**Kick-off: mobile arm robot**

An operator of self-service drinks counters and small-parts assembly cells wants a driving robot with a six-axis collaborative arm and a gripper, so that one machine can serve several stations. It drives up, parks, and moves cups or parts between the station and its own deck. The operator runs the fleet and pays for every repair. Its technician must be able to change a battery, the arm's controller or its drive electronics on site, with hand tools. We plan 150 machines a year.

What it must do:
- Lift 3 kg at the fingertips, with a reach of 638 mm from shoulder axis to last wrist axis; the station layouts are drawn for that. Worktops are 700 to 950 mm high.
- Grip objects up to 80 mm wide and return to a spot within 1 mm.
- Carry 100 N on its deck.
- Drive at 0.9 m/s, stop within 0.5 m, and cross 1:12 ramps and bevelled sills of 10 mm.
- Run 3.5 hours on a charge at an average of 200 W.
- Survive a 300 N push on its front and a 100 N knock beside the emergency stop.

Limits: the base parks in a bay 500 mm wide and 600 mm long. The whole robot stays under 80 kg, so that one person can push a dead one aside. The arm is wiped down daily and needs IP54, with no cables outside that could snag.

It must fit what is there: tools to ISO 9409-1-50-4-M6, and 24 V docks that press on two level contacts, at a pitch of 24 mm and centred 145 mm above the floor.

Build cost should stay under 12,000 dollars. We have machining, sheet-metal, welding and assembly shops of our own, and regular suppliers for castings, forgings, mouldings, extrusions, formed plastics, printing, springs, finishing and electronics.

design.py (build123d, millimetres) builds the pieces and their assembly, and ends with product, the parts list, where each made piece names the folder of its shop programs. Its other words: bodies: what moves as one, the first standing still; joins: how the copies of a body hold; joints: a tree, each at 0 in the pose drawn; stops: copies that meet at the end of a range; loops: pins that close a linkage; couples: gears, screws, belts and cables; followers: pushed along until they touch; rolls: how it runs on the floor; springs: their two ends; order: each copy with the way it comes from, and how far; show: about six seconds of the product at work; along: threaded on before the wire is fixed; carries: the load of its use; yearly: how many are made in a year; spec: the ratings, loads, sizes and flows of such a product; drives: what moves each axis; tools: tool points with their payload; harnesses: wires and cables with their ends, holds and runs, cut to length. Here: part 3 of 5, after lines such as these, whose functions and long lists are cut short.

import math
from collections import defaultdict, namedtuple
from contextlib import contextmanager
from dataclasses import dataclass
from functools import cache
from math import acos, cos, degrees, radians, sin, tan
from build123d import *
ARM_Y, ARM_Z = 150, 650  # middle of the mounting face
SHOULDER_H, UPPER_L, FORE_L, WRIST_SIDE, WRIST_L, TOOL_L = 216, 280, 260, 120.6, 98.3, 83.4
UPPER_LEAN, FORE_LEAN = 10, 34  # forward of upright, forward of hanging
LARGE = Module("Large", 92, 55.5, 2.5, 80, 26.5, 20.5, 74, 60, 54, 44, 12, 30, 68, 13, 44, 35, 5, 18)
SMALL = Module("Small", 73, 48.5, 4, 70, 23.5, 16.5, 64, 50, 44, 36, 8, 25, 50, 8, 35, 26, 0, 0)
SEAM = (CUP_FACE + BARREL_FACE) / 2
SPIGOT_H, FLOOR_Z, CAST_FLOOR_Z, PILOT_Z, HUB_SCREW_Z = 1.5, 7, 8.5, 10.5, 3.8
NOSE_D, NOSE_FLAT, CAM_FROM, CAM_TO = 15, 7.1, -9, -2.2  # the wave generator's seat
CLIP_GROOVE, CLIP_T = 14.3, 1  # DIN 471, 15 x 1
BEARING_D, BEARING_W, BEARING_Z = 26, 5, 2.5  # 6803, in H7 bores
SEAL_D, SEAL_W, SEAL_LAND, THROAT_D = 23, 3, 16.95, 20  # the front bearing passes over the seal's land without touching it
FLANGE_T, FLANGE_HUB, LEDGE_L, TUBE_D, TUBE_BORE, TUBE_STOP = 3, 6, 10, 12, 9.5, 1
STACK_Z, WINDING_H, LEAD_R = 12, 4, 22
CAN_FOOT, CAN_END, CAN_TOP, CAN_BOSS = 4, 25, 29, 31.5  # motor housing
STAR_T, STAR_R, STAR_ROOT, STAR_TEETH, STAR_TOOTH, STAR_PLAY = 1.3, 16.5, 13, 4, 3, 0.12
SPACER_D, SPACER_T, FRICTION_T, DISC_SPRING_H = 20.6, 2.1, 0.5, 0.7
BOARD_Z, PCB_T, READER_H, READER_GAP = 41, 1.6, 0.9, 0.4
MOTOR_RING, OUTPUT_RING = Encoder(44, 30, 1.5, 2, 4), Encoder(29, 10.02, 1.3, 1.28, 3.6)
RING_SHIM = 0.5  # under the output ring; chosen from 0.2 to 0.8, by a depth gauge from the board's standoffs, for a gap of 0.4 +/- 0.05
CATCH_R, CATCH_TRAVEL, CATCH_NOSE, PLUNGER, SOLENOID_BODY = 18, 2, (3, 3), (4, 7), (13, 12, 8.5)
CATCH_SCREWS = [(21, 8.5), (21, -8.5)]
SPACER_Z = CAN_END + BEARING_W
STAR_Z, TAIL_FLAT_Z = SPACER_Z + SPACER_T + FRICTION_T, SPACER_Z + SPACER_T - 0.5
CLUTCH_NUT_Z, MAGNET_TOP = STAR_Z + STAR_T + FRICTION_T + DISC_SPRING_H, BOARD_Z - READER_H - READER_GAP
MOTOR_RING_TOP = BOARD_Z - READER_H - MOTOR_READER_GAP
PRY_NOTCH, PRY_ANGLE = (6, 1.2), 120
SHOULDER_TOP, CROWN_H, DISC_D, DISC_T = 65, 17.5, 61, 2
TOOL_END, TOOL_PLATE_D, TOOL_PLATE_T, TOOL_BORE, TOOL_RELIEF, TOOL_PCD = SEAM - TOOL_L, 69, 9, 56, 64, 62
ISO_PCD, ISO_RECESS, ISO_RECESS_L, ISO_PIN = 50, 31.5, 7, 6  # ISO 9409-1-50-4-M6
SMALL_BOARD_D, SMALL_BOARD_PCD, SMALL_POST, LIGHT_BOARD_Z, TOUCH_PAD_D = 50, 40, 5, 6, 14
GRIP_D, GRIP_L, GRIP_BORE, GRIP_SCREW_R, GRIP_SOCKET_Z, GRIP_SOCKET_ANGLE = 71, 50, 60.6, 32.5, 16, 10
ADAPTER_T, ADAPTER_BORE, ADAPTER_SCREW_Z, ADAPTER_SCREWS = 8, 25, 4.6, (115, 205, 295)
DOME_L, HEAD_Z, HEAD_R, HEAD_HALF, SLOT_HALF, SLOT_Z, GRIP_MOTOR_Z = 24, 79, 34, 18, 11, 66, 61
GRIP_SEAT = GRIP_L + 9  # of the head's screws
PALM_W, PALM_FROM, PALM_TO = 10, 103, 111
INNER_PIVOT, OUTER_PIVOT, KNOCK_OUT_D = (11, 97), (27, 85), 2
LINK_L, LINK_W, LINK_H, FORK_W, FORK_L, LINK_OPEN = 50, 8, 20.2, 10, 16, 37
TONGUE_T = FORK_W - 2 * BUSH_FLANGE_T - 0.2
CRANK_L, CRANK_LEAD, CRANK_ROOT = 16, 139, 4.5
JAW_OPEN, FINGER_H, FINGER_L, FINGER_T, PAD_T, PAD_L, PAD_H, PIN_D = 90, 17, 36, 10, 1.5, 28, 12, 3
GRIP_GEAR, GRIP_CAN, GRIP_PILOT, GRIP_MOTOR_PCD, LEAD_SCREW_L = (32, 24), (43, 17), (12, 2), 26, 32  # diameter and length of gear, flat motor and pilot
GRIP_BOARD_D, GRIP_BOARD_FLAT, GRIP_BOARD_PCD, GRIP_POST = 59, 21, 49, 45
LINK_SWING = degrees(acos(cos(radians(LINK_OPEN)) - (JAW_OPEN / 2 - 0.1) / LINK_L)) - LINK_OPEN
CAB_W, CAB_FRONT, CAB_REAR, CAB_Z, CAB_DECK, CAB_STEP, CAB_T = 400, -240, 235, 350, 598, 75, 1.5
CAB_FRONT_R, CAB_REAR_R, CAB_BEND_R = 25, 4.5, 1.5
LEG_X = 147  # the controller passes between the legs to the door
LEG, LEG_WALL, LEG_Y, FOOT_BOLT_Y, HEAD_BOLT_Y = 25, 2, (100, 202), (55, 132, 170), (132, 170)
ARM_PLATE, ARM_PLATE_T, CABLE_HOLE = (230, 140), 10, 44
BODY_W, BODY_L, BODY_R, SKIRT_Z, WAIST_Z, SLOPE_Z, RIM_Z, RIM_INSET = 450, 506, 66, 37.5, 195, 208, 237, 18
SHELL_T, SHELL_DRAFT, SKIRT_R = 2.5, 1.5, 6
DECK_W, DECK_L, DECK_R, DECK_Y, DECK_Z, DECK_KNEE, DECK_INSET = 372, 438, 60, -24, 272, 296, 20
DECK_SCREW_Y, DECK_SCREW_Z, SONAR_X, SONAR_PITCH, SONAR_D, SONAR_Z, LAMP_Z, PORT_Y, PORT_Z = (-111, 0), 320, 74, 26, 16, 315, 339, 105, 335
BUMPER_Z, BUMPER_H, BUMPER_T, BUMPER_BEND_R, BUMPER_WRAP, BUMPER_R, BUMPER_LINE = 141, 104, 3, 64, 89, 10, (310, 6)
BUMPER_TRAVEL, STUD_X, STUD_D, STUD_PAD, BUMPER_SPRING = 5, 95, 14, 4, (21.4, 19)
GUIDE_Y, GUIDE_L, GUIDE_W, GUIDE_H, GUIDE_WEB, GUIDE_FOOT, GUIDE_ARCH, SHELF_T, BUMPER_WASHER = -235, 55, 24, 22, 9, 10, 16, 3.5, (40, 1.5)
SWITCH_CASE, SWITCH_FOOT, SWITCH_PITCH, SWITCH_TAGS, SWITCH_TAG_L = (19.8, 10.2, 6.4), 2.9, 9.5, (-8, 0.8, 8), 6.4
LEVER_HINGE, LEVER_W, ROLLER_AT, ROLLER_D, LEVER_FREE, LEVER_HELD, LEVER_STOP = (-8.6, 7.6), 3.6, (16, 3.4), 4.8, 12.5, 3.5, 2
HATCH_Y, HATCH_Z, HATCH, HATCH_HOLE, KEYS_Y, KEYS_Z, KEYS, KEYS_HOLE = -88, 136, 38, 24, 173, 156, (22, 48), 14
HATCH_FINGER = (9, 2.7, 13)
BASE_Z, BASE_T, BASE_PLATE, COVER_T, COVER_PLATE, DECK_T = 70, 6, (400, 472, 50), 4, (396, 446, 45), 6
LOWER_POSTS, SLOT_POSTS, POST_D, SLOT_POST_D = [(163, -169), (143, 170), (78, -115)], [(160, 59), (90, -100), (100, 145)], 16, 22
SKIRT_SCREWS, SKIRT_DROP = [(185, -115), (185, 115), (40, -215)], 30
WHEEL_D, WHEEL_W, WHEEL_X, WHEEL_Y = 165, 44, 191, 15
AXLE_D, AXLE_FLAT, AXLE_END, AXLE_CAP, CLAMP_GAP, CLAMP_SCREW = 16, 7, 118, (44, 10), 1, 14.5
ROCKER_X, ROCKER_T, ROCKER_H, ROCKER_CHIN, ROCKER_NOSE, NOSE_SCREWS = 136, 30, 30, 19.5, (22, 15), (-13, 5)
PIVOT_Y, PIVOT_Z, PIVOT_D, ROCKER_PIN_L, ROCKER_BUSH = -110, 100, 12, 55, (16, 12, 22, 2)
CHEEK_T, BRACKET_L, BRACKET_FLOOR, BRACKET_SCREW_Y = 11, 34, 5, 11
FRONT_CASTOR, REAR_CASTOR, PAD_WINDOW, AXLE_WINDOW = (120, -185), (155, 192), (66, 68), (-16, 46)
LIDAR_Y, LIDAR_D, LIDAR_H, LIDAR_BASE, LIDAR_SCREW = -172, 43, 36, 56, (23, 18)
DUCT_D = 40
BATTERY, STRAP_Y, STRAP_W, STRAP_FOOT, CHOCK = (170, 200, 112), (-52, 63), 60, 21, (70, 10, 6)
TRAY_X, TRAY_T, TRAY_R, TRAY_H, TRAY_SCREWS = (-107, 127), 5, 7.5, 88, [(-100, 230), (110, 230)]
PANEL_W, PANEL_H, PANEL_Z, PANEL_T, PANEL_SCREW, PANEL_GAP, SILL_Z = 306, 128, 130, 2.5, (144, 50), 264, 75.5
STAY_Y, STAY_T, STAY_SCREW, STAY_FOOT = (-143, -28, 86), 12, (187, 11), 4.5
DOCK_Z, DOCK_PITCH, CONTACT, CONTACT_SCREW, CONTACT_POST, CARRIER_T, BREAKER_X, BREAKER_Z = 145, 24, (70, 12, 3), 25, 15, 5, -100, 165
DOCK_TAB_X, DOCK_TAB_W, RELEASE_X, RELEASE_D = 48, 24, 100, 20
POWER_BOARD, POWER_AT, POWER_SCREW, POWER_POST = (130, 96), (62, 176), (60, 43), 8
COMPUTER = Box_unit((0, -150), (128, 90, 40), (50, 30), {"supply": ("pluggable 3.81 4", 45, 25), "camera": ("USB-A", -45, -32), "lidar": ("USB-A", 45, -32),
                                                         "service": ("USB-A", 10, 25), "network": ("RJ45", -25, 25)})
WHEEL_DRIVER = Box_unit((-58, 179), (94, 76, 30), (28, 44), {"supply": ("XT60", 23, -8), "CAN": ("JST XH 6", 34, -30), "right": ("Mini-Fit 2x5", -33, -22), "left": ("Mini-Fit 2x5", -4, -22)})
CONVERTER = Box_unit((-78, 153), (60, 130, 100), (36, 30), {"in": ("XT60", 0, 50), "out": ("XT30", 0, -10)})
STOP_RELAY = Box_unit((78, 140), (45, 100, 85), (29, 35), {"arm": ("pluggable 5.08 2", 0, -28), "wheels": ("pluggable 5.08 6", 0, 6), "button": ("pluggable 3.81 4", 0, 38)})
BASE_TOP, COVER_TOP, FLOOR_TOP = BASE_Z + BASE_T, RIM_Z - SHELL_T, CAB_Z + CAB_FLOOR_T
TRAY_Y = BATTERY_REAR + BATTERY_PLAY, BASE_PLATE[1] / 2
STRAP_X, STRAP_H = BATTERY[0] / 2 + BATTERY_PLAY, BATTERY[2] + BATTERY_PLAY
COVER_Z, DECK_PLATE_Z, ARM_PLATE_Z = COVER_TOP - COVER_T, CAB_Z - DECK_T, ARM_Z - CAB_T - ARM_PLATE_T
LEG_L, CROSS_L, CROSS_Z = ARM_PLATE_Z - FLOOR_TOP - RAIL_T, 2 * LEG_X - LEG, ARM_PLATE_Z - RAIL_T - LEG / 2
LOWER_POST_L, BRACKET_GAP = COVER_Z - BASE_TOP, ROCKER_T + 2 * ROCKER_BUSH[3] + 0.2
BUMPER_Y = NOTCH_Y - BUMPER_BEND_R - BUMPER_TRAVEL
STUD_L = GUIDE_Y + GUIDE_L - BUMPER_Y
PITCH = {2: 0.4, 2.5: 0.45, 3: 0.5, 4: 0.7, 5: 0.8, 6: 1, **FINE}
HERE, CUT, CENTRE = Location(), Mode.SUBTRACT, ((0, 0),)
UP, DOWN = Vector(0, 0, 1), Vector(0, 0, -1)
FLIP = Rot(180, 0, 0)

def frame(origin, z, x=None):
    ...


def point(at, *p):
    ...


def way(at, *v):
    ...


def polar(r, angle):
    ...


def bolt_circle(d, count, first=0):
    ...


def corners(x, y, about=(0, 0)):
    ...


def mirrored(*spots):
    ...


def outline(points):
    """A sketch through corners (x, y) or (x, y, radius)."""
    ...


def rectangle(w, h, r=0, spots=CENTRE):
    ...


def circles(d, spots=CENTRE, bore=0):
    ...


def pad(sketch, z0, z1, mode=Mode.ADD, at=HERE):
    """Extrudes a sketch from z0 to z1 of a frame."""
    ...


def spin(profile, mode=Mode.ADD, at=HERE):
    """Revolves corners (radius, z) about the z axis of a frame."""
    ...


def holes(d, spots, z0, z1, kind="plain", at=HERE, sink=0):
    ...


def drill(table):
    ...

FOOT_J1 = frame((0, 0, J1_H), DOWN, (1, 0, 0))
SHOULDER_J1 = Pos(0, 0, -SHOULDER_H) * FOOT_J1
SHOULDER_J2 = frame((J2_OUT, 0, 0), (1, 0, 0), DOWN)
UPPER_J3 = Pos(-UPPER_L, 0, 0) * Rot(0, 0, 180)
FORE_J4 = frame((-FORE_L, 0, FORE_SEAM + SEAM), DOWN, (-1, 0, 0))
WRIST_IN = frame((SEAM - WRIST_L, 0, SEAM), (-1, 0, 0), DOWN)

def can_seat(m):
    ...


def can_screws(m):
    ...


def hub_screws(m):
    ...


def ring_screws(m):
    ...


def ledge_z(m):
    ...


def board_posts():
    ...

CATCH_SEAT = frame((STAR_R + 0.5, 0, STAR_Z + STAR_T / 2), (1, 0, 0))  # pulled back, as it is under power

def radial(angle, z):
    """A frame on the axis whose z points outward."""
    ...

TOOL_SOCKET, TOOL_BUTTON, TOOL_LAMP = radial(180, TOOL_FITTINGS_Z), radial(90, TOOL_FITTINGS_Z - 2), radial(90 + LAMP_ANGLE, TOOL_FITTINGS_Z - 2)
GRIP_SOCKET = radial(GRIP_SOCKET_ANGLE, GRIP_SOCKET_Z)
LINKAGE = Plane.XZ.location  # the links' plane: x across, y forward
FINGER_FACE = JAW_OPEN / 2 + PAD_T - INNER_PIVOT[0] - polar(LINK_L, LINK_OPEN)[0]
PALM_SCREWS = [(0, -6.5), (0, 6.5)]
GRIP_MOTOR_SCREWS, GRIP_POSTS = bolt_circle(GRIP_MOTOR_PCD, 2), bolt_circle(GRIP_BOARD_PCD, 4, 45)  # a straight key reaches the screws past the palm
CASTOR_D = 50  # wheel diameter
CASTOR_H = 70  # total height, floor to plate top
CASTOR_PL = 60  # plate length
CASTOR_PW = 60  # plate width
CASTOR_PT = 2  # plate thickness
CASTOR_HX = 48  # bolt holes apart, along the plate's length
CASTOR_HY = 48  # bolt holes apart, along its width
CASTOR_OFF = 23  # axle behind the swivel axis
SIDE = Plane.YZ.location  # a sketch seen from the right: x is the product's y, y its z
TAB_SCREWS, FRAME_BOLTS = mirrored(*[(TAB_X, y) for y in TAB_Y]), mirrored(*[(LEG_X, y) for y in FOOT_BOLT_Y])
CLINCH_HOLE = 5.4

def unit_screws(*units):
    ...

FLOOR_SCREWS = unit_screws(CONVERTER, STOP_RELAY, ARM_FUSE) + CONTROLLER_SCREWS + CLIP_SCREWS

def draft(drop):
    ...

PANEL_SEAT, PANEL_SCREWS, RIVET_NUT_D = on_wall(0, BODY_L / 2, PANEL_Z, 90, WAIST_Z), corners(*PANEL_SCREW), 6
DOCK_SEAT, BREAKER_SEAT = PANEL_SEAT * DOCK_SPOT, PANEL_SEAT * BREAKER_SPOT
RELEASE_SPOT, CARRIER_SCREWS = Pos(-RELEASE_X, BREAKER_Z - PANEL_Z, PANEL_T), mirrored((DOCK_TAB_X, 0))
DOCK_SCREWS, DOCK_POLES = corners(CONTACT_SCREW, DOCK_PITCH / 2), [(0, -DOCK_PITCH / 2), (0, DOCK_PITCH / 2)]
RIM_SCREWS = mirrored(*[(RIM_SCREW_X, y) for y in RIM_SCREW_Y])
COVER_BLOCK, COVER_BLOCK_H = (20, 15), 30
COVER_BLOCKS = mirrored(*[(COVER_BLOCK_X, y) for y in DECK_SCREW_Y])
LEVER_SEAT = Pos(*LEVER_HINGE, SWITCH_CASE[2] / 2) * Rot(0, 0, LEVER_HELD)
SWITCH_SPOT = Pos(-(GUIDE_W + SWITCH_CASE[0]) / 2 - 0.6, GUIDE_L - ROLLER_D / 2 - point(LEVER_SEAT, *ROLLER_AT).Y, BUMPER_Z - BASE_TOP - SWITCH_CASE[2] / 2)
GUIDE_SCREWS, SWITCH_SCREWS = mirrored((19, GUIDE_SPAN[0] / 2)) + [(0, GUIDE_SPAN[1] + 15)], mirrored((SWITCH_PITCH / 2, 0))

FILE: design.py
def make_side_hatch():
    """Four fingers reach back from the end of a stem, which gives them length to bend; their barbs have 45 degree backs.
    One finger alone bears the hatch when it is prised at its notch."""
    (w, t, length), r, barb = HATCH_FINGER, HATCH_HOLE / 2 - 0.2, -SHELL_T - 0.5
    root = barb - length
    end = root - 4
    with BuildPart() as hatch:
        spin([(4.5, end), (r - 0.6, end), (r, root), (r, barb - 2.5), (r + 0.6, barb - 0.4), (r + 0.6, barb), (r, barb + 0.6), (r - t, barb + 0.6), (r - t, root + 0.8), (r - t - 0.8, root), (4.5, root)])
        pad(rectangle(HATCH / 2, HATCH / 2, spots=corners(HATCH / 4 + w / 2, HATCH / 4 + w / 2)), end, 0, CUT)
        pad(circles(13, bore=9), end, 0)
        pad(circles(HATCH_HOLE - 0.2, bore=9), -1.5, 0)  # centres it in the hole
        pad(rectangle(HATCH, HATCH, 4), 0, 1.2)
        pad(rectangle(PRY_NOTCH[0], 2 * PRY_NOTCH[1], spots=[(0, -HATCH / 2)]), 0, 1.2, CUT)
    return hatch.part


def make_key_panel():
    w, h = KEYS
    with BuildPart() as panel:
        with BuildSketch():
            SlotOverall(h, w, rotation=90)
        extrude(amount=1)
        pad(circles(w - 8, [(0, (h - w) / 2), (0, (w - h) / 2)]), 0, 1.6)
        pad(circles(KEYS_HOLE - 0.2), -6, 0)
    return panel.part


def make_contact_carrier():
    with BuildPart() as carrier:
        pad(rectangle(2 * DOCK_TAB_X + DOCK_TAB_W, DOCK_PITCH + CONTACT[1] + 12, 6), 0, CARRIER_T)
        pad(rectangle(CONTACT[0], DOCK_PITCH - CONTACT[1] - 4, 2), 0, CARRIER_T + 2)
        pad(circles(3.6, DOCK_SCREWS), 0, CARRIER_T, CUT)
        pad(circles(4.8, CARRIER_SCREWS), 0, CARRIER_T, CUT)
        pad(circles(7.5, DOCK_POLES), 0, CARRIER_T, CUT)
    return carrier.part


def dock_contact_holes():
    return holes(3.4, [(0, 0), *mirrored((CONTACT_SCREW, 0))], CONTACT[2], 0, sink=6.72)


def make_dock_contact():
    with BuildPart() as contact:
        pad(rectangle(*CONTACT[:2], 4), 0, CONTACT[2])
        drill(dock_contact_holes())
    return contact.part


def make_breaker():
    with BuildPart() as breaker:
        spin([(0, -26), (10.95, -26), (10.95, -8), (11.5, -3.2), (11.5, -SHELL_T - 0.1), (10.95, -SHELL_T - 0.1), (10.95, 0), (13, 0), (13, 2), (9, 2), (9, 5, 1), (0, 5)])
        pad(rectangle(0.8, 6.3, spots=mirrored((5, 0))), -34, -26)
    return breaker.part


RELEASE_TAGS = [(x, y) for x in (-4, 4) for y in (-5, 0, 5)]


def make_release_switch():
    r = RELEASE_D / 2 - 0.05
    with BuildPart() as switch:
        spin([(0, -17), (r, -17), (r, -8), (r + 0.55, -3.2), (r + 0.55, -PANEL_T - 0.1), (r, -PANEL_T - 0.1), (r, 0), (11.5, 0), (11.5, 2), (8, 2), (8, 4.5, 1), (0, 4.5)])
        pad(rectangle(2.8, 0.5, spots=RELEASE_TAGS), -23, -17)
    return switch.part


def make_sonar():
    with BuildPart() as sonar:
        pad(rectangle(45, 20), -14, -11)
        pad(circles(SONAR_D, mirrored((SONAR_PITCH / 2, 0))), -11, 0.5)
        pad(circles(SONAR_D - 3, mirrored((SONAR_PITCH / 2, 0))), -0.5, 0.5, CUT)
    return sonar.part


def make_service_port():
    """A USB-A receptacle, 12.5 x 5.1, with its tongue."""
    with BuildPart() as port:
        pad(rectangle(22, 10, 1.5), 0, 1.5)
        pad(rectangle(16.4, 8, 1), -20, 0)
        pad(rectangle(12.5, 5.1), -7.5, 1.5, CUT)
        pad(rectangle(11.1, 1.8, spots=[(0, 1)]), -7.5, 1)
    return port.part


def make_lidar():
    with BuildPart() as lidar:
        pad(rectangle(LIDAR_BASE, LIDAR_BASE, 5), -14, 0)
        spin([(0, 0), (LIDAR_D / 2, 0), (LIDAR_D / 2, LIDAR_H, 3), (0, LIDAR_H)])
        pad(circles(3, corners(*LIDAR_SCREW)), -6, 0, CUT)
    return lidar.part


# ================================================================ Chassis frame
CASTOR_SCREWS = [spot for at in mirrored(REAR_CASTOR) for spot in corners(CASTOR_HX / 2, CASTOR_HY / 2, at)]

BRACKET_SCREWS = [corners((BRACKET_GAP + CHEEK_T) / 2, BRACKET_SCREW_Y, at) for at in mirrored((ROCKER_X, PIVOT_Y))]
AXLE_SPOT, NOSE_SPOT = (WHEEL_Y - PIVOT_Y, WHEEL_D / 2 - PIVOT_Z), (FRONT_CASTOR[1] - PIVOT_Y, BASE_TOP - PIVOT_Z)  # on a rocker, from its pivot
CLAMP_FACE, CLAMP_SCREWS = AXLE_SPOT[1] - AXLE_FLAT + CLAMP_GAP, [(0, -CLAMP_SCREW), (0, CLAMP_SCREW)]
STRAP_SCREW_X = BATTERY[0] / 2 + STRAP_FOOT - 8
STRAP_SCREWS = mirrored(*[(STRAP_SCREW_X, y) for y in STRAP_Y])
CHOCK_Y = WHEEL_Y - (BATTERY[1] + CHOCK[1]) / 2
CHOCK_SCREWS = mirrored((CHOCK[0] / 2 - 10, CHOCK_Y))
STAY_SCREWS = [spot for y in STAY_Y for spot in corners(*STAY_SCREW, (0, y))]
BUMPER_SCREWS = mirrored(*[(STUD_X + x, GUIDE_Y + y) for x, y in GUIDE_SCREWS])


def base_plate_holes():
    small = TRAY_SCREWS + STRAP_SCREWS + CHOCK_SCREWS + BUMPER_SCREWS + mirrored(*SKIRT_SCREWS)
    return (holes(6, CASTOR_SCREWS, BASE_T, 0, "tap") + holes(4, small, BASE_T, 0, "tap") + holes(4.5, unit_screws(COMPUTER), BASE_T, 0)
            + holes(6.6, sum(BRACKET_SCREWS, []), BASE_T, 0) + holes(6.6, mirrored(*LOWER_POSTS), 0, BASE_T, sink=13.44))


def make_base_plate():
    with BuildPart() as plate:
        pad(rectangle(*BASE_PLATE), 0, BASE_T)
        pad(rectangle(WHEEL_W + 7, WHEEL_D + 10, 6, mirrored((WHEEL_X, WHEEL_Y))), 0, BASE_T, CUT)
        pad(rectangle(2 * ROCKER_T + 20, AXLE_WINDOW[1] - AXLE_WINDOW[0], 6, mirrored((ROCKER_X + 2, sum(AXLE_WINDOW) / 2))), 0, BASE_T, CUT)
        pad(rectangle(*PAD_WINDOW, 2, mirrored(FRONT_CASTOR)), 0, BASE_T, CUT)
        drill(base_plate_holes())
    return plate.part


def cover_plate_holes():
    return holes(3, RIM_SCREWS + STAY_SCREWS, COVER_T, 0, "tap")


def make_cover_plate():
    with BuildPart() as plate:
        pad(rectangle(*COVER_PLATE), 0, COVER_T)
        for d, spots in ((6.6, mirrored(*LOWER_POSTS, *SLOT_POSTS)), (LIDAR_D + 2, [(0, LIDAR_Y)]), (DUCT_D + 0.6, [(0, ARM_Y)]), (3.4, corners(*LIDAR_SCREW, (0, LIDAR_Y)))):
            pad(circles(d, spots), 0, COVER_T, CUT)
        drill(cover_plate_holes())
    return plate.part


def deck_plate_holes():
    return (holes(6.6, mirrored(*SLOT_POSTS), DECK_T, 0, sink=13.44) + holes(4.5, COVER_BLOCKS, DECK_T, 0, sink=8.96)
            + holes(6, FRAME_BOLTS, DECK_T, 0, "tap") + holes(4, FLOOR_SCREWS, DECK_T, 0, "tap"))


def make_deck_plate():
    with BuildPart() as plate:
        pad(rectangle(DECK_W - 8, DECK_L - 8, DECK_R - 4, [(0, DECK_Y)]), 0, DECK_T)
        pad(circles(CABLE_HOLE, [(0, ARM_Y)]), 0, DECK_T, CUT)
        drill(deck_plate_holes())
    return plate.part


def post_holes(length):
    return holes(6, CENTRE, 0, 15, "blind tap") + holes(6, CENTRE, length, length - 15, "blind tap")


def make_post(d, length):
    with BuildPart() as post:
        pad(circles(d), 0, length)
        drill(post_holes(length))
    return post.part


def slot_post_profile():
    step, top, r, neck = DECK_Z - COVER_TOP, DECK_PLATE_Z - COVER_TOP, SLOT_POST_D / 2, POST_D / 2
    return [(0, 0), (r - 0.5, 0), (r, 0.5), (r, step), (neck, step), (neck, top - 1), (neck - 1, top), (0, top)]


def make_slot_post():
    with BuildPart() as post:
        spin(slot_post_profile())
        drill(post_holes(DECK_PLATE_Z - COVER_TOP))
    return post.part


def cover_block_holes():
    z = COVER_BLOCK_H - DECK_PLATE_Z + DECK_SCREW_Z
    return holes(4, CENTRE, COVER_BLOCK_H, COVER_BLOCK_H - 12, "blind tap") + holes(4, [(0, z)], COVER_BLOCK[0] / 2, COVER_BLOCK[0] / 2 - 12, "blind tap", SIDE)


def make_cover_block():
    with BuildPart() as block:
        pad(rectangle(*COVER_BLOCK), 0, COVER_BLOCK_H)
        drill(cover_block_holes())
    return block.part


def make_cable_duct():
    r, top = DUCT_D / 2, DECK_Z - COVER_TOP
    with BuildPart() as duct:
        spin([(r - 2, -COVER_T - 1, 1), (r, -COVER_T - 1), (r, 0), (r + 2.5, 0), (r + 2.5, 2), (r, 4), (r, top - 4), (r + 2.5, top - 2), (r + 2.5, top), (r, top), (r, top + 4), (r - 2, top + 4, 1)])
    return duct.part


def make_battery_strap():
    x, h, t, r = STRAP_X, STRAP_H, CAB_T, CAB_BEND_R
    right = [(x + t, h + t, r + t), (x + t, t, r), (x + STRAP_FOOT, t), (x + STRAP_FOOT, 0), (x, 0, r + t), (x, h, r)]
    with BuildPart() as strap:
        pad(outline(right + [(-p[0], *p[1:]) for p in reversed(right)]), -STRAP_W / 2, STRAP_W / 2, at=Plane.XZ.location)
        pad(circles(4.8, mirrored((STRAP_SCREW_X, 0))), 0, t, CUT)
    return strap.part


def dock_tab_corners():
    """Heel and tip of a tab's outer face, which lies on the back of the service panel, as (y, z) on the tray."""
    return [Vector(BODY_L / 2 - draft(WAIST_Z - z), z - BASE_TOP) for z in (BASE_TOP, DOCK_Z + (DOCK_PITCH + CONTACT[1]) / 2)]


def power_tray_holes():
    return (holes(4, unit_screws(WHEEL_DRIVER), 0, TRAY_T, "tap") + holes(3, corners(*POWER_SCREW, POWER_AT), 0, TRAY_T, "tap") + holes(4.5, TRAY_SCREWS, 0, TRAY_T)
            + holes(4, CARRIER_SCREWS, -PANEL_T, -PANEL_T - TRAY_T, "tap", Pos(0, 0, -BASE_TOP) * DOCK_SEAT))


def make_power_tray():
    """Carries the power board and the wheel driver, whose heat it spreads. Its upright keeps the battery in, and its two tabs take the dock's push to the base plate."""
    (front, rear), t, (heel, tip) = TRAY_Y, TRAY_T, dock_tab_corners()
    inside, throat = tip - Vector(polar(t, -SHELL_DRAFT)), heel.X - t * tan(radians(45 - SHELL_DRAFT / 2))
    tab = outline([(rear, 0), (heel.X, 0, TRAY_R + t), (tip.X, tip.Y), (inside.X, inside.Y), (throat, t, TRAY_R), (rear, t)])
    with BuildPart() as tray:
        pad(outline([(front, 0, TRAY_R + t), (rear, 0), (rear, t), (front + t, t, TRAY_R), (front + t, TRAY_H), (front, TRAY_H)]), *TRAY_X, at=SIDE)
        for x, _ in CARRIER_SCREWS:
            pad(tab, x - DOCK_TAB_W / 2, x + DOCK_TAB_W / 2, at=SIDE)
        drill(power_tray_holes())
    return tray.part


def make_battery_chock():
    with BuildPart() as chock:
        pad(rectangle(*CHOCK[:2], 3), 0, CHOCK[2])
        pad(circles(4.5, mirrored((CHOCK[0] / 2 - 10, 0))), 0, CHOCK[2], CUT)
    return chock.part


def make_battery():
    with BuildPart() as battery:
        pad(rectangle(*BATTERY[:2], 6), 0, BATTERY[2])
        fillet(battery.edges().group_by(Axis.Z)[-1], 3)
    return battery.part


def rocker_outline():
    """x runs rearward from the pivot, y up. The axle's seat is open below, so that a wheel goes in with its lead and plug."""
    (ax, ay), (nx, ny), (half, nose), h, boss = AXLE_SPOT, NOSE_SPOT, ROCKER_NOSE, ROCKER_H / 2, AXLE_CAP[0] / 2
    with BuildSketch() as rocker:
        add(outline([(nx - half, ny, 1), (nx + half, ny, 1), (nx + half + 4, -ROCKER_CHIN, 6.5), (-33, -ROCKER_CHIN, 10), (-23, -h, 10), (ax - boss, -h, 6.5), (ax - boss, CLAMP_FACE, 1),
                     (ax + boss, CLAMP_FACE, 1), (ax + boss, 0, 4), (ax - boss, 4, 20), (20, h, 20), (-15, h, 20), (nx + half + 2, 3, 8), (nx + half - 8, ny + nose, 6.5), (nx - half, ny + nose, 2)]))
        SlotCenterPoint((ax, ay - AXLE_D), (ax, ay), AXLE_D, mode=CUT)
    return rocker.sketch


def rocker_holes():
    top, (nx, ny) = Plane.XZ.location, NOSE_SPOT
    return (holes(ROCKER_BUSH[0], CENTRE, ROCKER_T / 2, -ROCKER_T / 2, "ream") + holes(6, [(AXLE_SPOT[0] + y, 0) for _, y in CLAMP_SCREWS], -CLAMP_FACE, -CLAMP_FACE - 16, "blind tap", top)
            + holes(6.6, [(nx + y, 0) for y in NOSE_SCREWS], -ny - ROCKER_NOSE[1], -ny, at=top))


def make_rocker():
    with BuildPart() as rocker:
        pad(rocker_outline(), -ROCKER_T / 2, ROCKER_T / 2)
        drill(rocker_holes())
    return rocker.part


def axle_cap_holes():
    return holes(6.6, CLAMP_SCREWS, AXLE_CAP[1], 0)


def make_axle_cap():
    """Its screws press it on the axle's flat, between the flat's shoulders: it clamps the axle, locates it and takes its torque."""
    with BuildPart() as cap:
        pad(rectangle(ROCKER_T, AXLE_CAP[0], 3), 0, AXLE_CAP[1])
        drill(axle_cap_holes())
    return cap.part


def rocker_swing(reach, depth):
    """The angle at which a face so far under the pivot lands on an edge of the base plate."""
    drop = PIVOT_Z - BASE_TOP
    return round(degrees(math.atan2(drop, reach) - math.asin(depth / math.hypot(drop, reach))), 2)


def rocker_bracket_outline():
    inside, top = BRACKET_GAP / 2, PIVOT_Z - BASE_TOP + PIVOT_D + 2
    right = [(inside + CHEEK_T, 0, 1), (inside + CHEEK_T, top, 1), (inside, top, 1), (inside, BRACKET_FLOOR, 6.5)]
    return outline(right + [(-p[0], *p[1:]) for p in reversed(right)])


def rocker_bracket_holes():
    x = BRACKET_GAP / 2 + CHEEK_T
    return (holes(PIVOT_D - 0.03, [(0, 0)], x, -x, "ream", Pos(0, PIVOT_Z - BASE_TOP) * SIDE)
            + holes(6, corners(x - CHEEK_T / 2, BRACKET_SCREW_Y), 0, -12, "blind tap", Plane.XZ.location))


def make_rocker_bracket():
    with BuildPart() as bracket:
        pad(rocker_bracket_outline(), -BRACKET_L / 2, BRACKET_L / 2)
        drill(rocker_bracket_holes())
    return bracket.part


def castor_pad_holes():
    return holes(6, corners(CASTOR_HX / 2, CASTOR_HY / 2) + [(ROCKER_X - FRONT_CASTOR[0], y) for y in NOSE_SCREWS], BASE_T / 2, -BASE_T / 2, "tap")


def make_castor_pad():
    with BuildPart() as plate:
        pad(rectangle(CASTOR_PL, CASTOR_PW, 5), -BASE_T / 2, BASE_T / 2)
        drill(castor_pad_holes())
    return plate.part


def make_hub_axle():
    """z = 0 is the middle of the wheel, +z outward."""
    end = AXLE_END - WHEEL_X
    with BuildPart() as axle:
        pad(circles(AXLE_D - 0.02), end, 0)
        pad(circles(110), -14, 14)
        pad(rectangle(AXLE_D, 4, spots=[(0, -AXLE_FLAT - 2)]), ROCKER_X - ROCKER_T / 2 - WHEEL_X - 0.2, ROCKER_X + ROCKER_T / 2 - WHEEL_X, CUT)
    return axle.part


def make_hub_shell():
    w = WHEEL_W / 2
    with BuildPart() as hub:
        spin([(0, w), (45, w), (62, w - 3), (62, 3 - w), (45, -w), (AXLE_D / 2 + 0.05, -w), (AXLE_D / 2 + 0.05, -14.1), (55.5, -14.1), (55.5, 14.1), (0, 14.1)])
    return hub.part


def make_tyre():
    w = WHEEL_W / 2
    with BuildPart() as tyre:
        spin([(62, -w), (WHEEL_D / 2, -w, 6), (WHEEL_D / 2, w, 6), (62, w)])
    return tyre.part


# ================================================================ Standard parts
HEADS = {"ISO4762": {2: (3.8, 2), 2.5: (4.5, 2.5), 3: (5.5, 3), 4: (7, 4), 6: (10, 6)}, "ISO7380": {2.5: (4.7, 1.3), 3: (5.7, 1.65), 4: (7.6, 2.2), 6: (10.5, 3.3)},
         "TAPPING": {2.2: (4.2, 1.8), 2.9: (5.5, 2.3)}, "ISO7045": {2: (4, 1.6)}, "DIN7984": {6: (10, 4)}}
KEY_SIZES = {"ISO4762": {2: 1.5, 2.5: 2, 3: 2.5, 6: 5}, "ISO7380": {2.5: 1.5, 3: 2, 4: 2.5, 6: 4}, "ISO10642": {3: 2, 4: 2.5, 6: 4}, "DIN7984": {6: 4}}


@cache
def make_screw(standard, d, length):
    with BuildPart() as screw:
        pad(circles(d), -length, 0)
        if standard == "ISO10642":
            spin([(0, 0), (1.12 * d, 0), (d / 2, -0.62 * d), (0, -0.62 * d)])
        elif standard in HEADS:
            head, height = HEADS[standard][d]
            spin([(0, 0), (head / 2, 0), (head / 2, height, height * (0.1 if standard in ("ISO4762", "DIN7984") else 0.8)), (0, height)])
        top = screw.part.bounding_box().max.Z
        with BuildSketch(Plane.XY.offset(top)):
            if standard in ("TAPPING", "ISO7045"):
                for angle in (0, 90):
                    Rectangle(d, 0.2 * d, rotation=angle)
            else:
                RegularPolygon(KEY_SIZES[standard][d] / 2, 6, major_radius=False)
        extrude(amount=-0.35 * d, mode=CUT)
    return screw.part


def make_hexagon(d, flats, length, stud=0):
    """A nut, or with a stud a standoff."""
    with BuildPart() as part:
        with BuildSketch():
            RegularPolygon(flats / 2, 6, major_radius=False)
        extrude(amount=length)
        pad(circles(d), max(length - 6, 0.5) if stud else 0, length, CUT)
        if stud:
            pad(circles(d), -stud, 0)
    return part.part


def make_clinch_nut():
    with BuildPart() as nut:
        spin([(2, -0.9), (CLINCH_HOLE / 2, -0.9), (CLINCH_HOLE / 2, 0), (3.95, 0), (3.95, 2), (2, 2)])
    return nut.part


def make_rivet_nut():
    """The bulge that setting raises behind the wall is left off"""
    r = RIVET_NUT_D / 2 - 0.01
    with BuildPart() as nut:
        spin([(2, 0), (r + 0.8, 0), (r, -0.8), (r, -9), (2, -9)])
    return nut.part


def make_power_board():
    with BuildPart() as board:
        pad(rectangle(*POWER_BOARD, 3), 0, PCB_T)
        pad(circles(3.2, corners(*POWER_SCREW)), 0, PCB_T, CUT)
    return board.part


# ================================================================ Places, bodies, joins and order of assembly
PLACES, BODIES, SCREWS = defaultdict(list), defaultdict(list, base=[]), {}
ORDER, JOINS, JOINTS, COUPLES, DRIVES, LOOPS, STOPS, SPRINGS, FOLLOWERS, WHEELS = ([] for _ in range(10))
BENCH = [ORDER]
SCREW_NAMES = {"ISO4762": "Cap screw", "ISO7380": "Button screw", "ISO10642": "Countersunk screw", "TAPPING": "Tapping screw", "ISO7045": "Pan screw"}


def place(piece, body, at):
    PLACES[piece].append(at)
    BODIES[body].append(f"{piece}-{len(PLACES[piece])}")
    return BODIES[body][-1]


def put(names, come, travel, then=None):
    """then: a second move, for what comes in round a corner."""
    way_in = {"path": [Vector(come) * travel, then]} if then else {"from": come, "travel": travel}
    BENCH[-1].append({"put": names, **(way_in if BENCH[-1] else {})})
    return names


def fit(piece, body, at, come=None, travel=60, **joins):
    """Places one copy, which comes along its own z unless told otherwise; joins are given as press="Other-1"."""
    name, = put([place(piece, body, at)], come or way(at, UP), travel)
    JOINS.extend([name, other, how] for how, other in joins.items())
    return name


def fit_all(piece, body, places, come=None, travel=60):
    return put([place(piece, body, at) for at in places], come or way(places[0], UP), travel)


def spread(spots, z, at=HERE, turn=HERE):
    return [at * Pos(x, y, z) * turn for x, y in spots]


def screw(standard, d, length, body, places, sunk=4, then=None):
    """Machine screws go in with medium threadlocker, which also seals the holes that are tapped through."""
    size = f"{'' if standard == 'TAPPING' else 'M'}{d}x{length}"
    piece = f"{SCREW_NAMES[standard]} {size}"
    SCREWS[piece] = {"bought": f"{standard} {size}"}
    return put([place(piece, body, at) for at in places], way(places[0], UP), length + sunk, then)


@contextmanager
def aside(name, come, travel):
    """What is fitted inside is built on the bench, and then goes in as one."""
    BENCH.append([])
    yield
    steps = BENCH.pop()
    BENCH[-1].extend([{"group": name, "steps": steps}, {"put": ["@" + name], "from": come, "travel": travel}])


def joint(name, kind, on, moves, at, axis=UP, **more):
    JOINTS.append({"name": name, "type": kind, "on": on, "moves": moves, "at": at.position, "axis": way(at, axis), **more})


def spring(name, a, b, at, length):
    SPRINGS.append({"copy": name, "from": [a, at.position], "to": [b, point(at, 0, 0, length)]})


def copies(piece, shape):
    return [at * shape for at in PLACES[piece]]


FOOT_AT = Pos(0, ARM_Y, ARM_Z)
SHOULDER_AT = FOOT_AT * Pos(0, 0, SHOULDER_H)
UPPER_AT = SHOULDER_AT * SHOULDER_J2 * Rot(0, 0, UPPER_LEAN)
FORE_AT = UPPER_AT * UPPER_J3 * Rot(0, 0, -UPPER_LEAN - FORE_LEAN)
WRIST_1_AT = Pos(point(FORE_AT * FORE_J4, 0, 0, SEAM - WRIST_L)) * Pos(0, 0, -SEAM)
WRIST_2_AT = frame(point(WRIST_1_AT, 0, 0, SEAM - WRIST_L), (0, 1, 0), DOWN) * Pos(0, 0, -SEAM)
TOOL_AT = frame(WRIST_2_AT.position, (0, 1, 0), (-1, 0, 0))
FLANGE_AT = TOOL_AT * Pos(0, 0, TOOL_END)
GRIP_AT = FLANGE_AT * Rot(0, 180, 0)

# For each axis: the module, the link with the motor and its frame, the link with the reducer's outer ring and its frame.
Arm_axis = namedtuple("Arm_axis", "m motor_link at gear_link gear_at")
AXES = {"J1": Arm_axis(LARGE, "base", FOOT_AT * FOOT_J1, "shoulder", SHOULDER_AT * SHOULDER_J1),
        "J2": Arm_axis(LARGE, "upper arm", UPPER_AT, "shoulder", SHOULDER_AT * SHOULDER_J2),
        "J3": Arm_axis(LARGE, "upper arm", UPPER_AT * UPPER_J3, "forearm", FORE_AT),
        "J4": Arm_axis(SMALL, "forearm", FORE_AT * FORE_J4, "wrist 1", WRIST_1_AT * WRIST_IN),
        "J5": Arm_axis(SMALL, "wrist 1", WRIST_1_AT, "wrist 2", WRIST_2_AT * WRIST_IN),
        "J6": Arm_axis(SMALL, "wrist 2", WRIST_2_AT, "tool", TOOL_AT)}
RATING = {LARGE: (51, 70), SMALL: (14, 36)}  # N m at the joint: the lesser of the gear's limit and motor x 100 x 0.7
PARTS = defaultdict(dict)  # the copies in each joint that others refer to


def fit_reducer(name):
    m, motor_link, at, link, gear_at = AXES[name]
    out, parts = way(at, UP), PARTS[name]
    with aside(f"{name} output flange", out, 40):
        flange = fit(f"{m.name} output flange", link, gear_at * Pos(0, 0, -m.gear_l))
        parts["tube"] = fit(f"{m.name} cable tube", link, gear_at * Pos(0, 0, ledge_z(m) - FLANGE_HUB + TUBE_STOP), travel=12, press=flange)
    parts["outer"], _ = put([place(f"{m.name} reducer flexspline", link, gear_at), place(f"{m.name} reducer circular spline", motor_link, at)], out, 80)
    screw("ISO4762", 3, m.ring_screw, link, spread(ring_screws(m), m.ring_l - m.gear_l, gear_at))
    if m is LARGE:
        fit("Joint band", link, gear_at, travel=70)


def fit_bearing(name, z, come):
    _, link, at, _, _ = AXES[name]
    _, inner = put([place("Rotor bearing outer ring", link, at * Pos(0, 0, z)), place("Rotor bearing inner ring", f"{name} rotor", at * Pos(0, 0, z))], way(at, come), 30)
    JOINS.append([inner, PARTS[name]["shaft"], "press"])


def fit_rotor(name, housing):
    """On the bench, with the link open at both ends: the shaft's tail stands on an anvil while the wave generator is pressed to its shoulder."""
    m, link, at, _, _ = AXES[name]
    out, parts, rotor = way(at, UP), PARTS[name], f"{name} rotor"
    fit("Shaft seal", link, at * Pos(0, 0, BEARING_Z - SEAL_W), press=housing)
    with aside(rotor, out, 70):
        parts["shaft"] = fit(f"{m.name} rotor shaft", rotor, at)
        parts["magnets"] = fit(f"{m.name} motor rotor", rotor, at * Pos(0, 0, STACK_Z), glue=parts["shaft"])
        fit_bearing(name, BEARING_Z, DOWN)
        fit_bearing(name, CAN_END + m.extra, UP)
    parts["cam"] = fit(f"{m.name} wave generator", rotor, at, -out, 50, press=parts["shaft"])
    fit("Circlip", rotor, at * Pos(0, 0, CAM_FROM - CLIP_T), -out, 50, snap=parts["shaft"])


def fit_link(piece, link, at):
    casting = fit(piece, link, at)
    for name in (name for name, axis in AXES.items() if axis.motor_link == link):
        fit_rotor(name, casting)
    return casting


def fit_clutch(name):
    m, _, at, _, _ = AXES[name]
    rotor, rear = f"{name} rotor", at * Pos(0, 0, m.extra)
    fit("Clutch spacer", rotor, rear * Pos(0, 0, SPACER_Z))
    fit("Friction washer", rotor, rear * Pos(0, 0, STAR_Z - FRICTION_T))
    star = fit("Brake star", f"{name} star", rear * Pos(0, 0, STAR_Z))
    washer = fit("Friction washer", rotor, rear * Pos(0, 0, STAR_Z + STAR_T))
    fit(f"{m.name} disc spring", rotor, rear * Pos(0, 0, CLUTCH_NUT_Z - DISC_SPRING_H))
    with aside(f"{name} clutch nut", way(at, UP), 30):
        nut = fit("Clutch nut", rotor, rear * Pos(0, 0, CLUTCH_NUT_Z))
        fit("Motor encoder ring", rotor, rear * Pos(0, 0, MOTOR_RING_TOP), glue=nut)
    joint(f"{name} clutch", "hinge", rotor, f"{name} star", rear * Pos(0, 0, STAR_Z), holds_by=[washer, star])


def fit_motor(name):
    m, link, at, gear_link, _ = AXES[name]
    out, parts, rotor, rear = way(at, UP), PARTS[name], f"{name} rotor", at * Pos(0, 0, m.extra)
    screw("ISO4762", 3, 10, link, spread(hub_screws(m), HUB_SCREW_Z, at), m.rim)
    fit("Wave washer", link, rear * Pos(0, 0, CAN_END + BEARING_W))  # preloads both bearings and holds the wave generator's thrust; drawn flat at its working height
    with aside(f"{name} stator", out, 60):
        can = fit(f"{m.name} motor housing", link, at)
        parts["stator"] = fit(f"{m.name} motor stator", link, at * Pos(0, 0, STACK_Z), -out, glue=can)
    screw("ISO4762", 2.5, 8, link, spread(can_screws(m), can_seat(m) + CAN_FOOT, at), m.rim)
    catch_at = rear * CATCH_SEAT
    parts["solenoid"], catch = put([place("Brake solenoid", link, rear * Pos(0, 0, CAN_TOP)), place("Brake catch", f"{name} catch", catch_at)], out, 40)
    screw("ISO4762", 2, 5, link, spread(CATCH_SCREWS, CAN_TOP + 1.5, rear))
    fit_clutch(name)
    slip_at = rear * Pos(0, 0, MAGNET_TOP)
    fit("Encoder shim", gear_link, slip_at * Pos(0, 0, -OUTPUT_RING.thickness - RING_SHIM))
    fit("Output encoder ring", gear_link, slip_at)
    parts["slip ring"], parts["slip rotor"] = put([place("Slip ring body", gear_link, slip_at), place("Slip ring rotor", link, slip_at)], out, 50)
    fit_all("Standoff M2.5x12", link, spread(board_posts(), CAN_TOP, rear), travel=30)
    parts["board"] = fit("Drive board", link, rear * Pos(0, 0, BOARD_Z))
    screw("ISO7380", 2.5, 5, link, spread(board_posts(), BOARD_Z + PCB_T, rear), 15)

    carried = name == "J2"  # this motor rides on the link that it moves
    joint(name, "hinge", *((gear_link, link) if carried else (link, gear_link)), at)
    joint(rotor, "hinge", link, rotor, at)
    joint(f"{name} brake", "slide", link, f"{name} catch", catch_at, DOWN, range=[0, CATCH_TRAVEL])
    COUPLES.append({"follows": rotor, "drive": name, "ratio": 100 if carried else -100, "between": [parts["cam"], parts["outer"]], "unit": True})
    DRIVES.append({"joint": name, "by": [parts["stator"], parts["magnets"]], "rated": RATING[m][0], "peak": RATING[m][1], "speed": 180, "brake": True})
    DRIVES.append({"joint": f"{name} brake", "by": [parts["solenoid"], catch], "rated": 1, "peak": 2, "speed": 150})


def fit_cap(piece, m, link, at, housing, contents=None):
    with aside(f"{piece} {len(PLACES[piece]) + 1}", way(at, UP), 30):
        cap = fit(piece, link, at, snap=housing)
        fit(f"{m.name} O-ring", link, at * Pos(0, 0, -2), way(at, DOWN), 15)
        if contents:
            contents(cap, at)


def fit_light(cap, at):
    board = at * Pos(0, 0, LIGHT_BOARD_Z) * Rot(0, 180, 0)
    fit("Light disc", "shoulder", at * Pos(0, 0, CROWN_H + 0.5 - DISC_T), glue=cap)
    with aside("light board", way(board, UP), 60):
        light = fit("Light board", "shoulder", board)
        fit("Touch pad", "shoulder", at * Pos(0, 0, LIGHT_BOARD_Z), glue=light)
    screw("TAPPING", 2.2, 6.5, "shoulder", spread(bolt_circle(SMALL_BOARD_PCD, 3, 90), PCB_T, board))


def build_arm():
    links = {"base": fit_link("Foot", "base", FOOT_AT)}
    for name, piece, at in (("J1", "Shoulder", SHOULDER_AT), ("J2", "Upper arm", UPPER_AT), ("J3", "Forearm", FORE_AT),
                            ("J4", "Wrist link", WRIST_1_AT), ("J5", "Wrist link", WRIST_2_AT), ("J6", "Tool housing", TOOL_AT)):
        axis = AXES[name]
        if axis.gear_link in links:
            fit_reducer(name)
            with aside(axis.motor_link, way(axis.at, UP), 90):
                links[axis.motor_link] = fit_link(piece, axis.motor_link, at)
        else:
            with aside(axis.gear_link, way(axis.at, DOWN), 90):
                links[axis.gear_link] = fit_link(piece, axis.gear_link, at)
                fit_reducer(name)
        fit_motor(name)

    for piece, seat in (("Tool socket", TOOL_SOCKET), ("Teach button", TOOL_BUTTON), ("Tool lamp", TOOL_LAMP)):
        fit(piece, "tool", TOOL_AT * seat * Pos(0, 0, SMALL.barrel / 2), travel=20, glue=links["tool"])
    posts = bolt_circle(SMALL_BOARD_PCD, 3, 90)
    with aside("tool flange", way(TOOL_AT, DOWN), 40):
        fit("Tool flange", "tool", FLANGE_AT)
        fit_all("Standoff M2.5x5", "tool", spread(posts, TOOL_PLATE_T, FLANGE_AT))
        fit("Tool board", "tool", FLANGE_AT * Pos(0, 0, TOOL_PLATE_T + SMALL_POST))
        screw("ISO7380", 2.5, 5, "tool", spread(posts, TOOL_PLATE_T + SMALL_POST + PCB_T, FLANGE_AT))
    screw("ISO4762", 2.5, 10, "tool", spread(bolt_circle(TOOL_PCD, 6), 3.5, FLANGE_AT, FLIP))

    fit_cap("Shoulder cap", LARGE, "shoulder", SHOULDER_AT * Pos(0, 0, SHOULDER_TOP), links["shoulder"], fit_light)
    for m, link, at, _, _ in list(AXES.values())[1:]:
        fit_cap(f"{m.name} cap", m, link, at * Pos(0, 0, m.rim), links[link])


CRANK_OPEN = LINK_OPEN + CRANK_LEAD
NUT_Z = OUTER_PIVOT[1] + polar(CRANK_L, CRANK_OPEN)[1]
NUT_TRAVEL = polar(CRANK_L, CRANK_OPEN)[1] - polar(CRANK_L, CRANK_OPEN + LINK_SWING)[1]
GRIP_TURN = int(360 * NUT_TRAVEL / PITCH[6])


def fit_bushes(host, body, eye, width):
    for face in (eye, eye * FLIP):
        fit("Pivot bush", body, face * Pos(0, 0, width / 2), travel=10, press=host)

def build_gripper():
    ahead = way(GRIP_AT, UP)
    with aside("gripper adapter", ahead, 60):
        adapter = fit("Gripper adapter", "tool", GRIP_AT)
        fit("Flange dowel", "tool", GRIP_AT * Pos(0, -ISO_PCD / 2, ADAPTER_T - 12), -ahead, press=adapter)  # flush in front, 4 mm proud toward the flange
    fit_all("Low-head screw M6x16", "tool", spread(bolt_circle(ISO_PCD, 4, 45), ADAPTER_T, GRIP_AT), travel=20)
    with aside("gripper", ahead, 40):
        head = fit("Gripper head", "tool", GRIP_AT)
        motor_at, nut_at, board_z = GRIP_AT * Pos(0, 0, GRIP_MOTOR_Z), GRIP_AT * LINKAGE * Pos(0, NUT_Z), GRIP_MOTOR_Z - GRIP_POST - PCB_T
        fit_all("Standoff M2.5x45", "tool", spread(GRIP_POSTS, GRIP_MOTOR_Z, GRIP_AT, FLIP))
        motor, spindle = put([place("Gripper motor", "tool", motor_at), place("Gripper lead screw", "lead screw", motor_at)], -ahead, 90)
        screw("ISO10642", 3, 10, "tool", spread(GRIP_MOTOR_SCREWS, SLOT_Z, GRIP_AT))
        fit("Gripper board", "tool", GRIP_AT * Pos(0, 0, board_z), -ahead)
        screw("ISO7380", 2.5, 5, "tool", spread(GRIP_POSTS, board_z, GRIP_AT, FLIP))
        fit("Gripper body", "tool", GRIP_AT, -ahead)
        screw("ISO4762", 2.5, 16, "tool", spread(bolt_circle(2 * GRIP_SCREW_R, 2), GRIP_SEAT, GRIP_AT))  # later they are reached with the fingers shut
        fit("Gripper socket", "tool", GRIP_AT * GRIP_SOCKET * Pos(0, 0, GRIP_D / 2), travel=20)
        # The nut goes in from the side, between the palm and the end of the screw, which then draws it down.
        nut, = put([place("Drive nut", "drive nut", nut_at)], ahead, (PALM_FROM + GRIP_MOTOR_Z + LEAD_SCREW_L) / 2 - NUT_Z, way(GRIP_AT, 60, 0, 0))
        for side, turn in (("right", 0), ("left", 180)):
            plane = GRIP_AT * Rot(0, 0, turn) * LINKAGE
            outer_at, inner_at = (plane * Pos(*pivot) * Rot(0, 0, LINK_OPEN) for pivot in (OUTER_PIVOT, INNER_PIVOT))
            finger_at, heel_at, crank_at = inner_at * Pos(LINK_L, 0) * Rot(0, 0, -LINK_OPEN), outer_at * Pos(LINK_L, 0), outer_at * Pos(*polar(CRANK_L, CRANK_LEAD))
            outer, inner, finger = f"{side} outer link", f"{side} inner link", f"{side} finger"
            with aside(finger, way(plane, 1, 0, 0), 50):
                tip = fit("Finger", finger, finger_at)
                fit("Finger pad", finger, finger_at * frame((FINGER_FACE, FINGER_L - 1.5 - PAD_L / 2, 0), (-1, 0, 0), (0, 1, 0)), glue=tip)
                for piece, body, at, eye in (("Inner link", inner, inner_at, finger_at), ("Outer link", outer, outer_at, heel_at)):
                    fit_bushes(tip, finger, eye, TONGUE_T)
                    link = fit(piece, body, at, way(at, -1, 0, 0), 30)
                    fit_bushes(link, body, at, LINK_H)
                    pin, under = fit("Link pin", body, Pos(eye.position) * Pos(0, 0, LINK_H / 2)), eye.position + DOWN * (LINK_H / 2 + 0.1)
                    fit("E-clip", body, frame(under, DOWN, way(at, -1, 0, 0)), way(at, 1, 0, 0), 8, snap=pin)
                fit("Crank pin", outer, crank_at * Pos(0, 0, -10), press=link)
            for at in (outer_at, inner_at):
                fit("Pivot pin", "tool", Pos(at.position) * Pos(0, 0, -16), DOWN, 40, press=head)
            joint(outer, "hinge", "tool", outer, outer_at)
            joint(inner, "hinge", "tool", inner, inner_at)
            joint(finger, "hinge", inner, finger, finger_at)
            LOOPS.append({"between": [finger, outer], "at": heel_at.position, "axis": UP})
            LOOPS.append({"between": ["drive nut", outer], "type": "slot", "at": crank_at.position, "axis": UP, "along": way(plane, 1, 0, 0)})
        fit("Palm plate", "tool", GRIP_AT * Pos(0, 0, PALM_TO))
        screw("ISO7045", 2, 5, "tool", spread(PALM_SCREWS, PALM_TO + 1.5, GRIP_AT))
    for angle in ADAPTER_SCREWS:
        screw("ISO10642", 3, 10, "tool", [GRIP_AT * radial(angle, ADAPTER_SCREW_Z) * Pos(0, 0, GRIP_D / 2)])
    joint("gripper", "hinge", "tool", "lead screw", motor_at, range=[0, GRIP_TURN])
    joint("drive nut", "slide", "tool", "drive nut", GRIP_AT * Pos(0, 0, NUT_Z), range=[-NUT_TRAVEL, 0])
    COUPLES.append({"follows": "drive nut", "drive": "gripper", "ratio": -PITCH[6] / 360, "between": [nut, spindle]})
    DRIVES.append({"joint": "gripper", "by": [motor, spindle], "rated": 0.27, "peak": 0.32, "speed": 3000})  # 35 N at the pads takes 0.09 N m open and 0.25 N m shut; the screw then locks itself


def fit_castor(spot, carrier):
    k, at = len(PLACES["Castor plate"]) + 1, Pos(*spot, BASE_Z) * Rot(0, 0, -90)
    fork, wheel = f"castor {k}", f"castor wheel {k}"
    *_, tread = put([place("Castor plate", carrier, at), place("Castor fork", fork, at), place("Castor wheel", wheel, at)], DOWN, 30)
    joint(fork, "hinge", carrier, fork, at)
    joint(wheel, "hinge", fork, wheel, at * Pos(-CASTOR_OFF, 0, CASTOR_D / 2 - CASTOR_H), Vector(0, 1, 0))
    WHEELS.append([wheel, tread])
    for y in (-CASTOR_HY / 2, CASTOR_HY / 2):
        screw("ISO7380", 6, 8, carrier, spread(mirrored((CASTOR_HX / 2, y)), -CASTOR_PT, at, FLIP), then=way(at, 0, y, 0))


def build_running_gear():
    nose_up, nose_down = -rocker_swing(AXLE_WINDOW[0] - PIVOT_Y, ROCKER_H / 2), rocker_swing(PIVOT_Y - FRONT_CASTOR[1] - PAD_WINDOW[1] / 2, ROCKER_CHIN)
    for side, name, bolts in zip((-1, 1), ("right", "left"), BRACKET_SCREWS):  # as the robot faces
        bogie, wheel, x = f"{name} suspension", f"{name} wheel", side * ROCKER_X
        pivot, wheel_at, castor = Pos(x, PIVOT_Y, PIVOT_Z) * SIDE, frame((side * WHEEL_X, WHEEL_Y, WHEEL_D / 2), (side, 0, 0), (0, side, 0)), (side * FRONT_CASTOR[0], FRONT_CASTOR[1])
        with aside(bogie, UP, 100):
            rocker = fit("Rocker", bogie, pivot)
            for face in (pivot, pivot * FLIP):
                fit("Rocker bush", bogie, face * Pos(0, 0, ROCKER_T / 2), travel=20, press=rocker)
            bracket = fit("Rocker bracket", "base", Pos(x, PIVOT_Y, BASE_TOP) * Plane.XZ.location, DOWN)
            fit("Rocker pin", "base", pivot * Pos(0, 0, -ROCKER_PIN_L / 2), press=bracket)
            fit("Castor pad", bogie, Pos(*castor, BASE_Z + BASE_T / 2) * Rot(0, 90 - 90 * side, 0), DOWN)
            screw("ISO4762", 6, 20, bogie, spread([(x, FRONT_CASTOR[1] + y) for y in NOSE_SCREWS], BASE_TOP + ROCKER_NOSE[1]))
            axle, hub, tyre = put([place("Hub motor axle", bogie, wheel_at), place("Hub motor shell", wheel, wheel_at), place("Tyre", wheel, wheel_at)], DOWN, 40)
            cap_at = Pos(x, WHEEL_Y, WHEEL_D / 2 - AXLE_FLAT) * FLIP
            fit("Axle cap", bogie, cap_at)
            screw("ISO4762", 6, 25, bogie, spread(CLAMP_SCREWS, AXLE_CAP[1], cap_at))
        screw("ISO7380", 6, 16, "base", spread(bolts, BASE_Z, turn=FLIP))
        joint(bogie, "hinge", "base", bogie, pivot, range=[nose_up, nose_down], holds_by="load")
        joint(wheel, "hinge", bogie, wheel, Pos(wheel_at.position), Vector(1, 0, 0))
        STOPS.extend({"joint": bogie, "at": angle, "between": [rocker, "Base plate-1"]} for angle in (nose_up, nose_down))
        DRIVES.append({"joint": wheel, "by": [axle, hub], "rated": 6, "peak": 15, "speed": 700, "brake": True})
        WHEELS.append([wheel, tyre])
        fit_castor(castor, bogie)
    for spot in mirrored(REAR_CASTOR):
        fit_castor(spot, "base")


def fit_box(piece, unit, z, length):
    fit(piece, "base", Pos(*unit.at, z))
    screw("ISO7380", 4, length, "base", spread(unit_screws(unit), z + 2))


# Seats of the cable tie mounts; a harness runs along a seat's x.
STRAP_TOP, TRAY_BACK = BASE_TOP + STRAP_H + CAB_T, TRAY_Y[0] + TRAY_T


def lanes(k, y):
    return {f"{name} {k}": frame((x, y, STRAP_TOP), UP, (0, 1, 0)) for name, x in (("network", -20), ("service", 10), ("computer", 42), ("bumper", 68))}


TIE_SEATS = {
    "Battery strap-1": {**lanes(2, -69), "bumper 3": frame((-68, -69, STRAP_TOP), UP, (0, 1, 0))},
    "Battery strap-2": {**lanes(1, 50), **{f"{name} wheel": frame((side * (STRAP_X + CAB_T), 45, 170), (side, 0, 0), (0, 1, 0)) for name, side in (("right", -1), ("left", 1))}},
    "Power tray-1": {name: frame((x, TRAY_BACK, 153), (0, 1, 0), along) for name, x, along in (("across", 0, (1, 0, 0)), ("computer", 45, UP), ("bumper", 68, UP))},
    **{f"Bumper guide-{k}": {f"{name} switch": frame((side * STUD_X, GUIDE_Y + 18, BUMPER_Z + GUIDE_H / 2), UP, (0, 1, 0))} for k, name, side in ((1, "right", -1), (2, "left", 1))},
    "Frame leg-4": {"fan": frame((LEG_X, LEG_Y[1] - LEG / 2, 490), (0, -1, 0), UP)},
    "Cross tube-1": {"arm bus": frame((0, LEG_Y[0], CROSS_Z - LEG / 2), DOWN, (0, 1, 0))},
    "Deck cover-1": {name: frame((x, y, DECK_Z + SHELL_T), UP, along) for name, x, y, along in (("deck 1", 10, 50, (0, 1, 0)), ("deck 2", 10, -140, (0, 1, 0)))},
    "Converter-1": {name: frame((CONVERTER.at[0] + CONVERTER.size[0] / 2, y, z), (1, 0, 0), UP) for name, y, z in (("converter", 195, 420), ("arm supply", 120, 440))},
    "Stop relay-1": {"control": frame((STOP_RELAY.at[0] - STOP_RELAY.size[0] / 2, 160, 415), (-1, 0, 0), UP)}}
TIE_MOUNTS = {}


def fit_tie_mounts(*hosts):
    for host in hosts:
        for name, at in TIE_SEATS[host].items():
            TIE_MOUNTS[name] = put([place("Tie mount", "base", at)], way(at, UP), 8, (-at.position.X, 0, 0) if "leg" in host else None)[0], at
            JOINS.append([TIE_MOUNTS[name][0], host, "glue"])


GUIDE_SEATS = spread(mirrored((STUD_X, GUIDE_Y)), BASE_TOP)
SWITCH_SEATS = [at * SWITCH_SPOT for at in GUIDE_SEATS]


def build_bumper():
    seats = [frame((side * STUD_X, BUMPER_Y, BUMPER_Z), (0, 1, 0)) for side in (-1, 1)]
    guides, levers = [], []
    for k, (seat, at) in enumerate(zip(GUIDE_SEATS, SWITCH_SEATS), 1):
        with aside(f"bumper guide {k}", UP, 130):
            guides.append(fit("Bumper guide", "base", seat))
            levers.append(put([place("Bumper switch", "base", at), place("Bumper switch lever", f"bumper switch {k}", at * LEVER_SEAT)], UP, 30)[1])
            screw("ISO7045", 2, 12, "base", spread(SWITCH_SCREWS, SWITCH_CASE[2], at))
            fit_all("Nut M2", "base", spread(SWITCH_SCREWS, -SHELF_T, at, FLIP), travel=10)
            fit_tie_mounts(guides[-1])
    screw("ISO7380", 4, 16, "base", spread(BUMPER_SCREWS, BASE_TOP + GUIDE_FOOT))
    with aside("bumper", (0, -1, 0), 80):
        band = fit("Bumper", "bumper", Pos(0, BUMPER_Y, BUMPER_Z))
        for at in seats:
            stud = fit("Bumper stud", "bumper", at, glue=band)
            spring(fit("Bumper spring", "base", at * Pos(0, 0, STUD_PAD)), "bumper", "base", at * Pos(0, 0, STUD_PAD), GUIDE_Y - BUMPER_Y - STUD_PAD)
    washers = fit_all("Bumper washer", "bumper", [at * Pos(0, 0, STUD_L) for at in seats], travel=3)
    screw("TAPPING", 2.9, 9.5, "bumper", [at * Pos(0, 0, STUD_L + BUMPER_WASHER[1]) for at in seats])
    joint("bumper", "slide", "base", "bumper", seats[0], range=[0, BUMPER_TRAVEL])
    STOPS.extend([{"joint": "bumper", "at": 0, "between": [washers[1], guides[1]]}, {"joint": "bumper", "at": BUMPER_TRAVEL, "between": [stud, guides[1]]}])
    for k, (at, lever, washer) in enumerate(zip(SWITCH_SEATS, levers, washers), 1):
        name = f"bumper switch {k}"
        joint(name, "hinge", "base", name, at * LEVER_SEAT, range=[LEVER_STOP - LEVER_HELD, LEVER_FREE - LEVER_HELD])
        FOLLOWERS.append({"joint": name, "between": [lever, washer], "toward": 1})
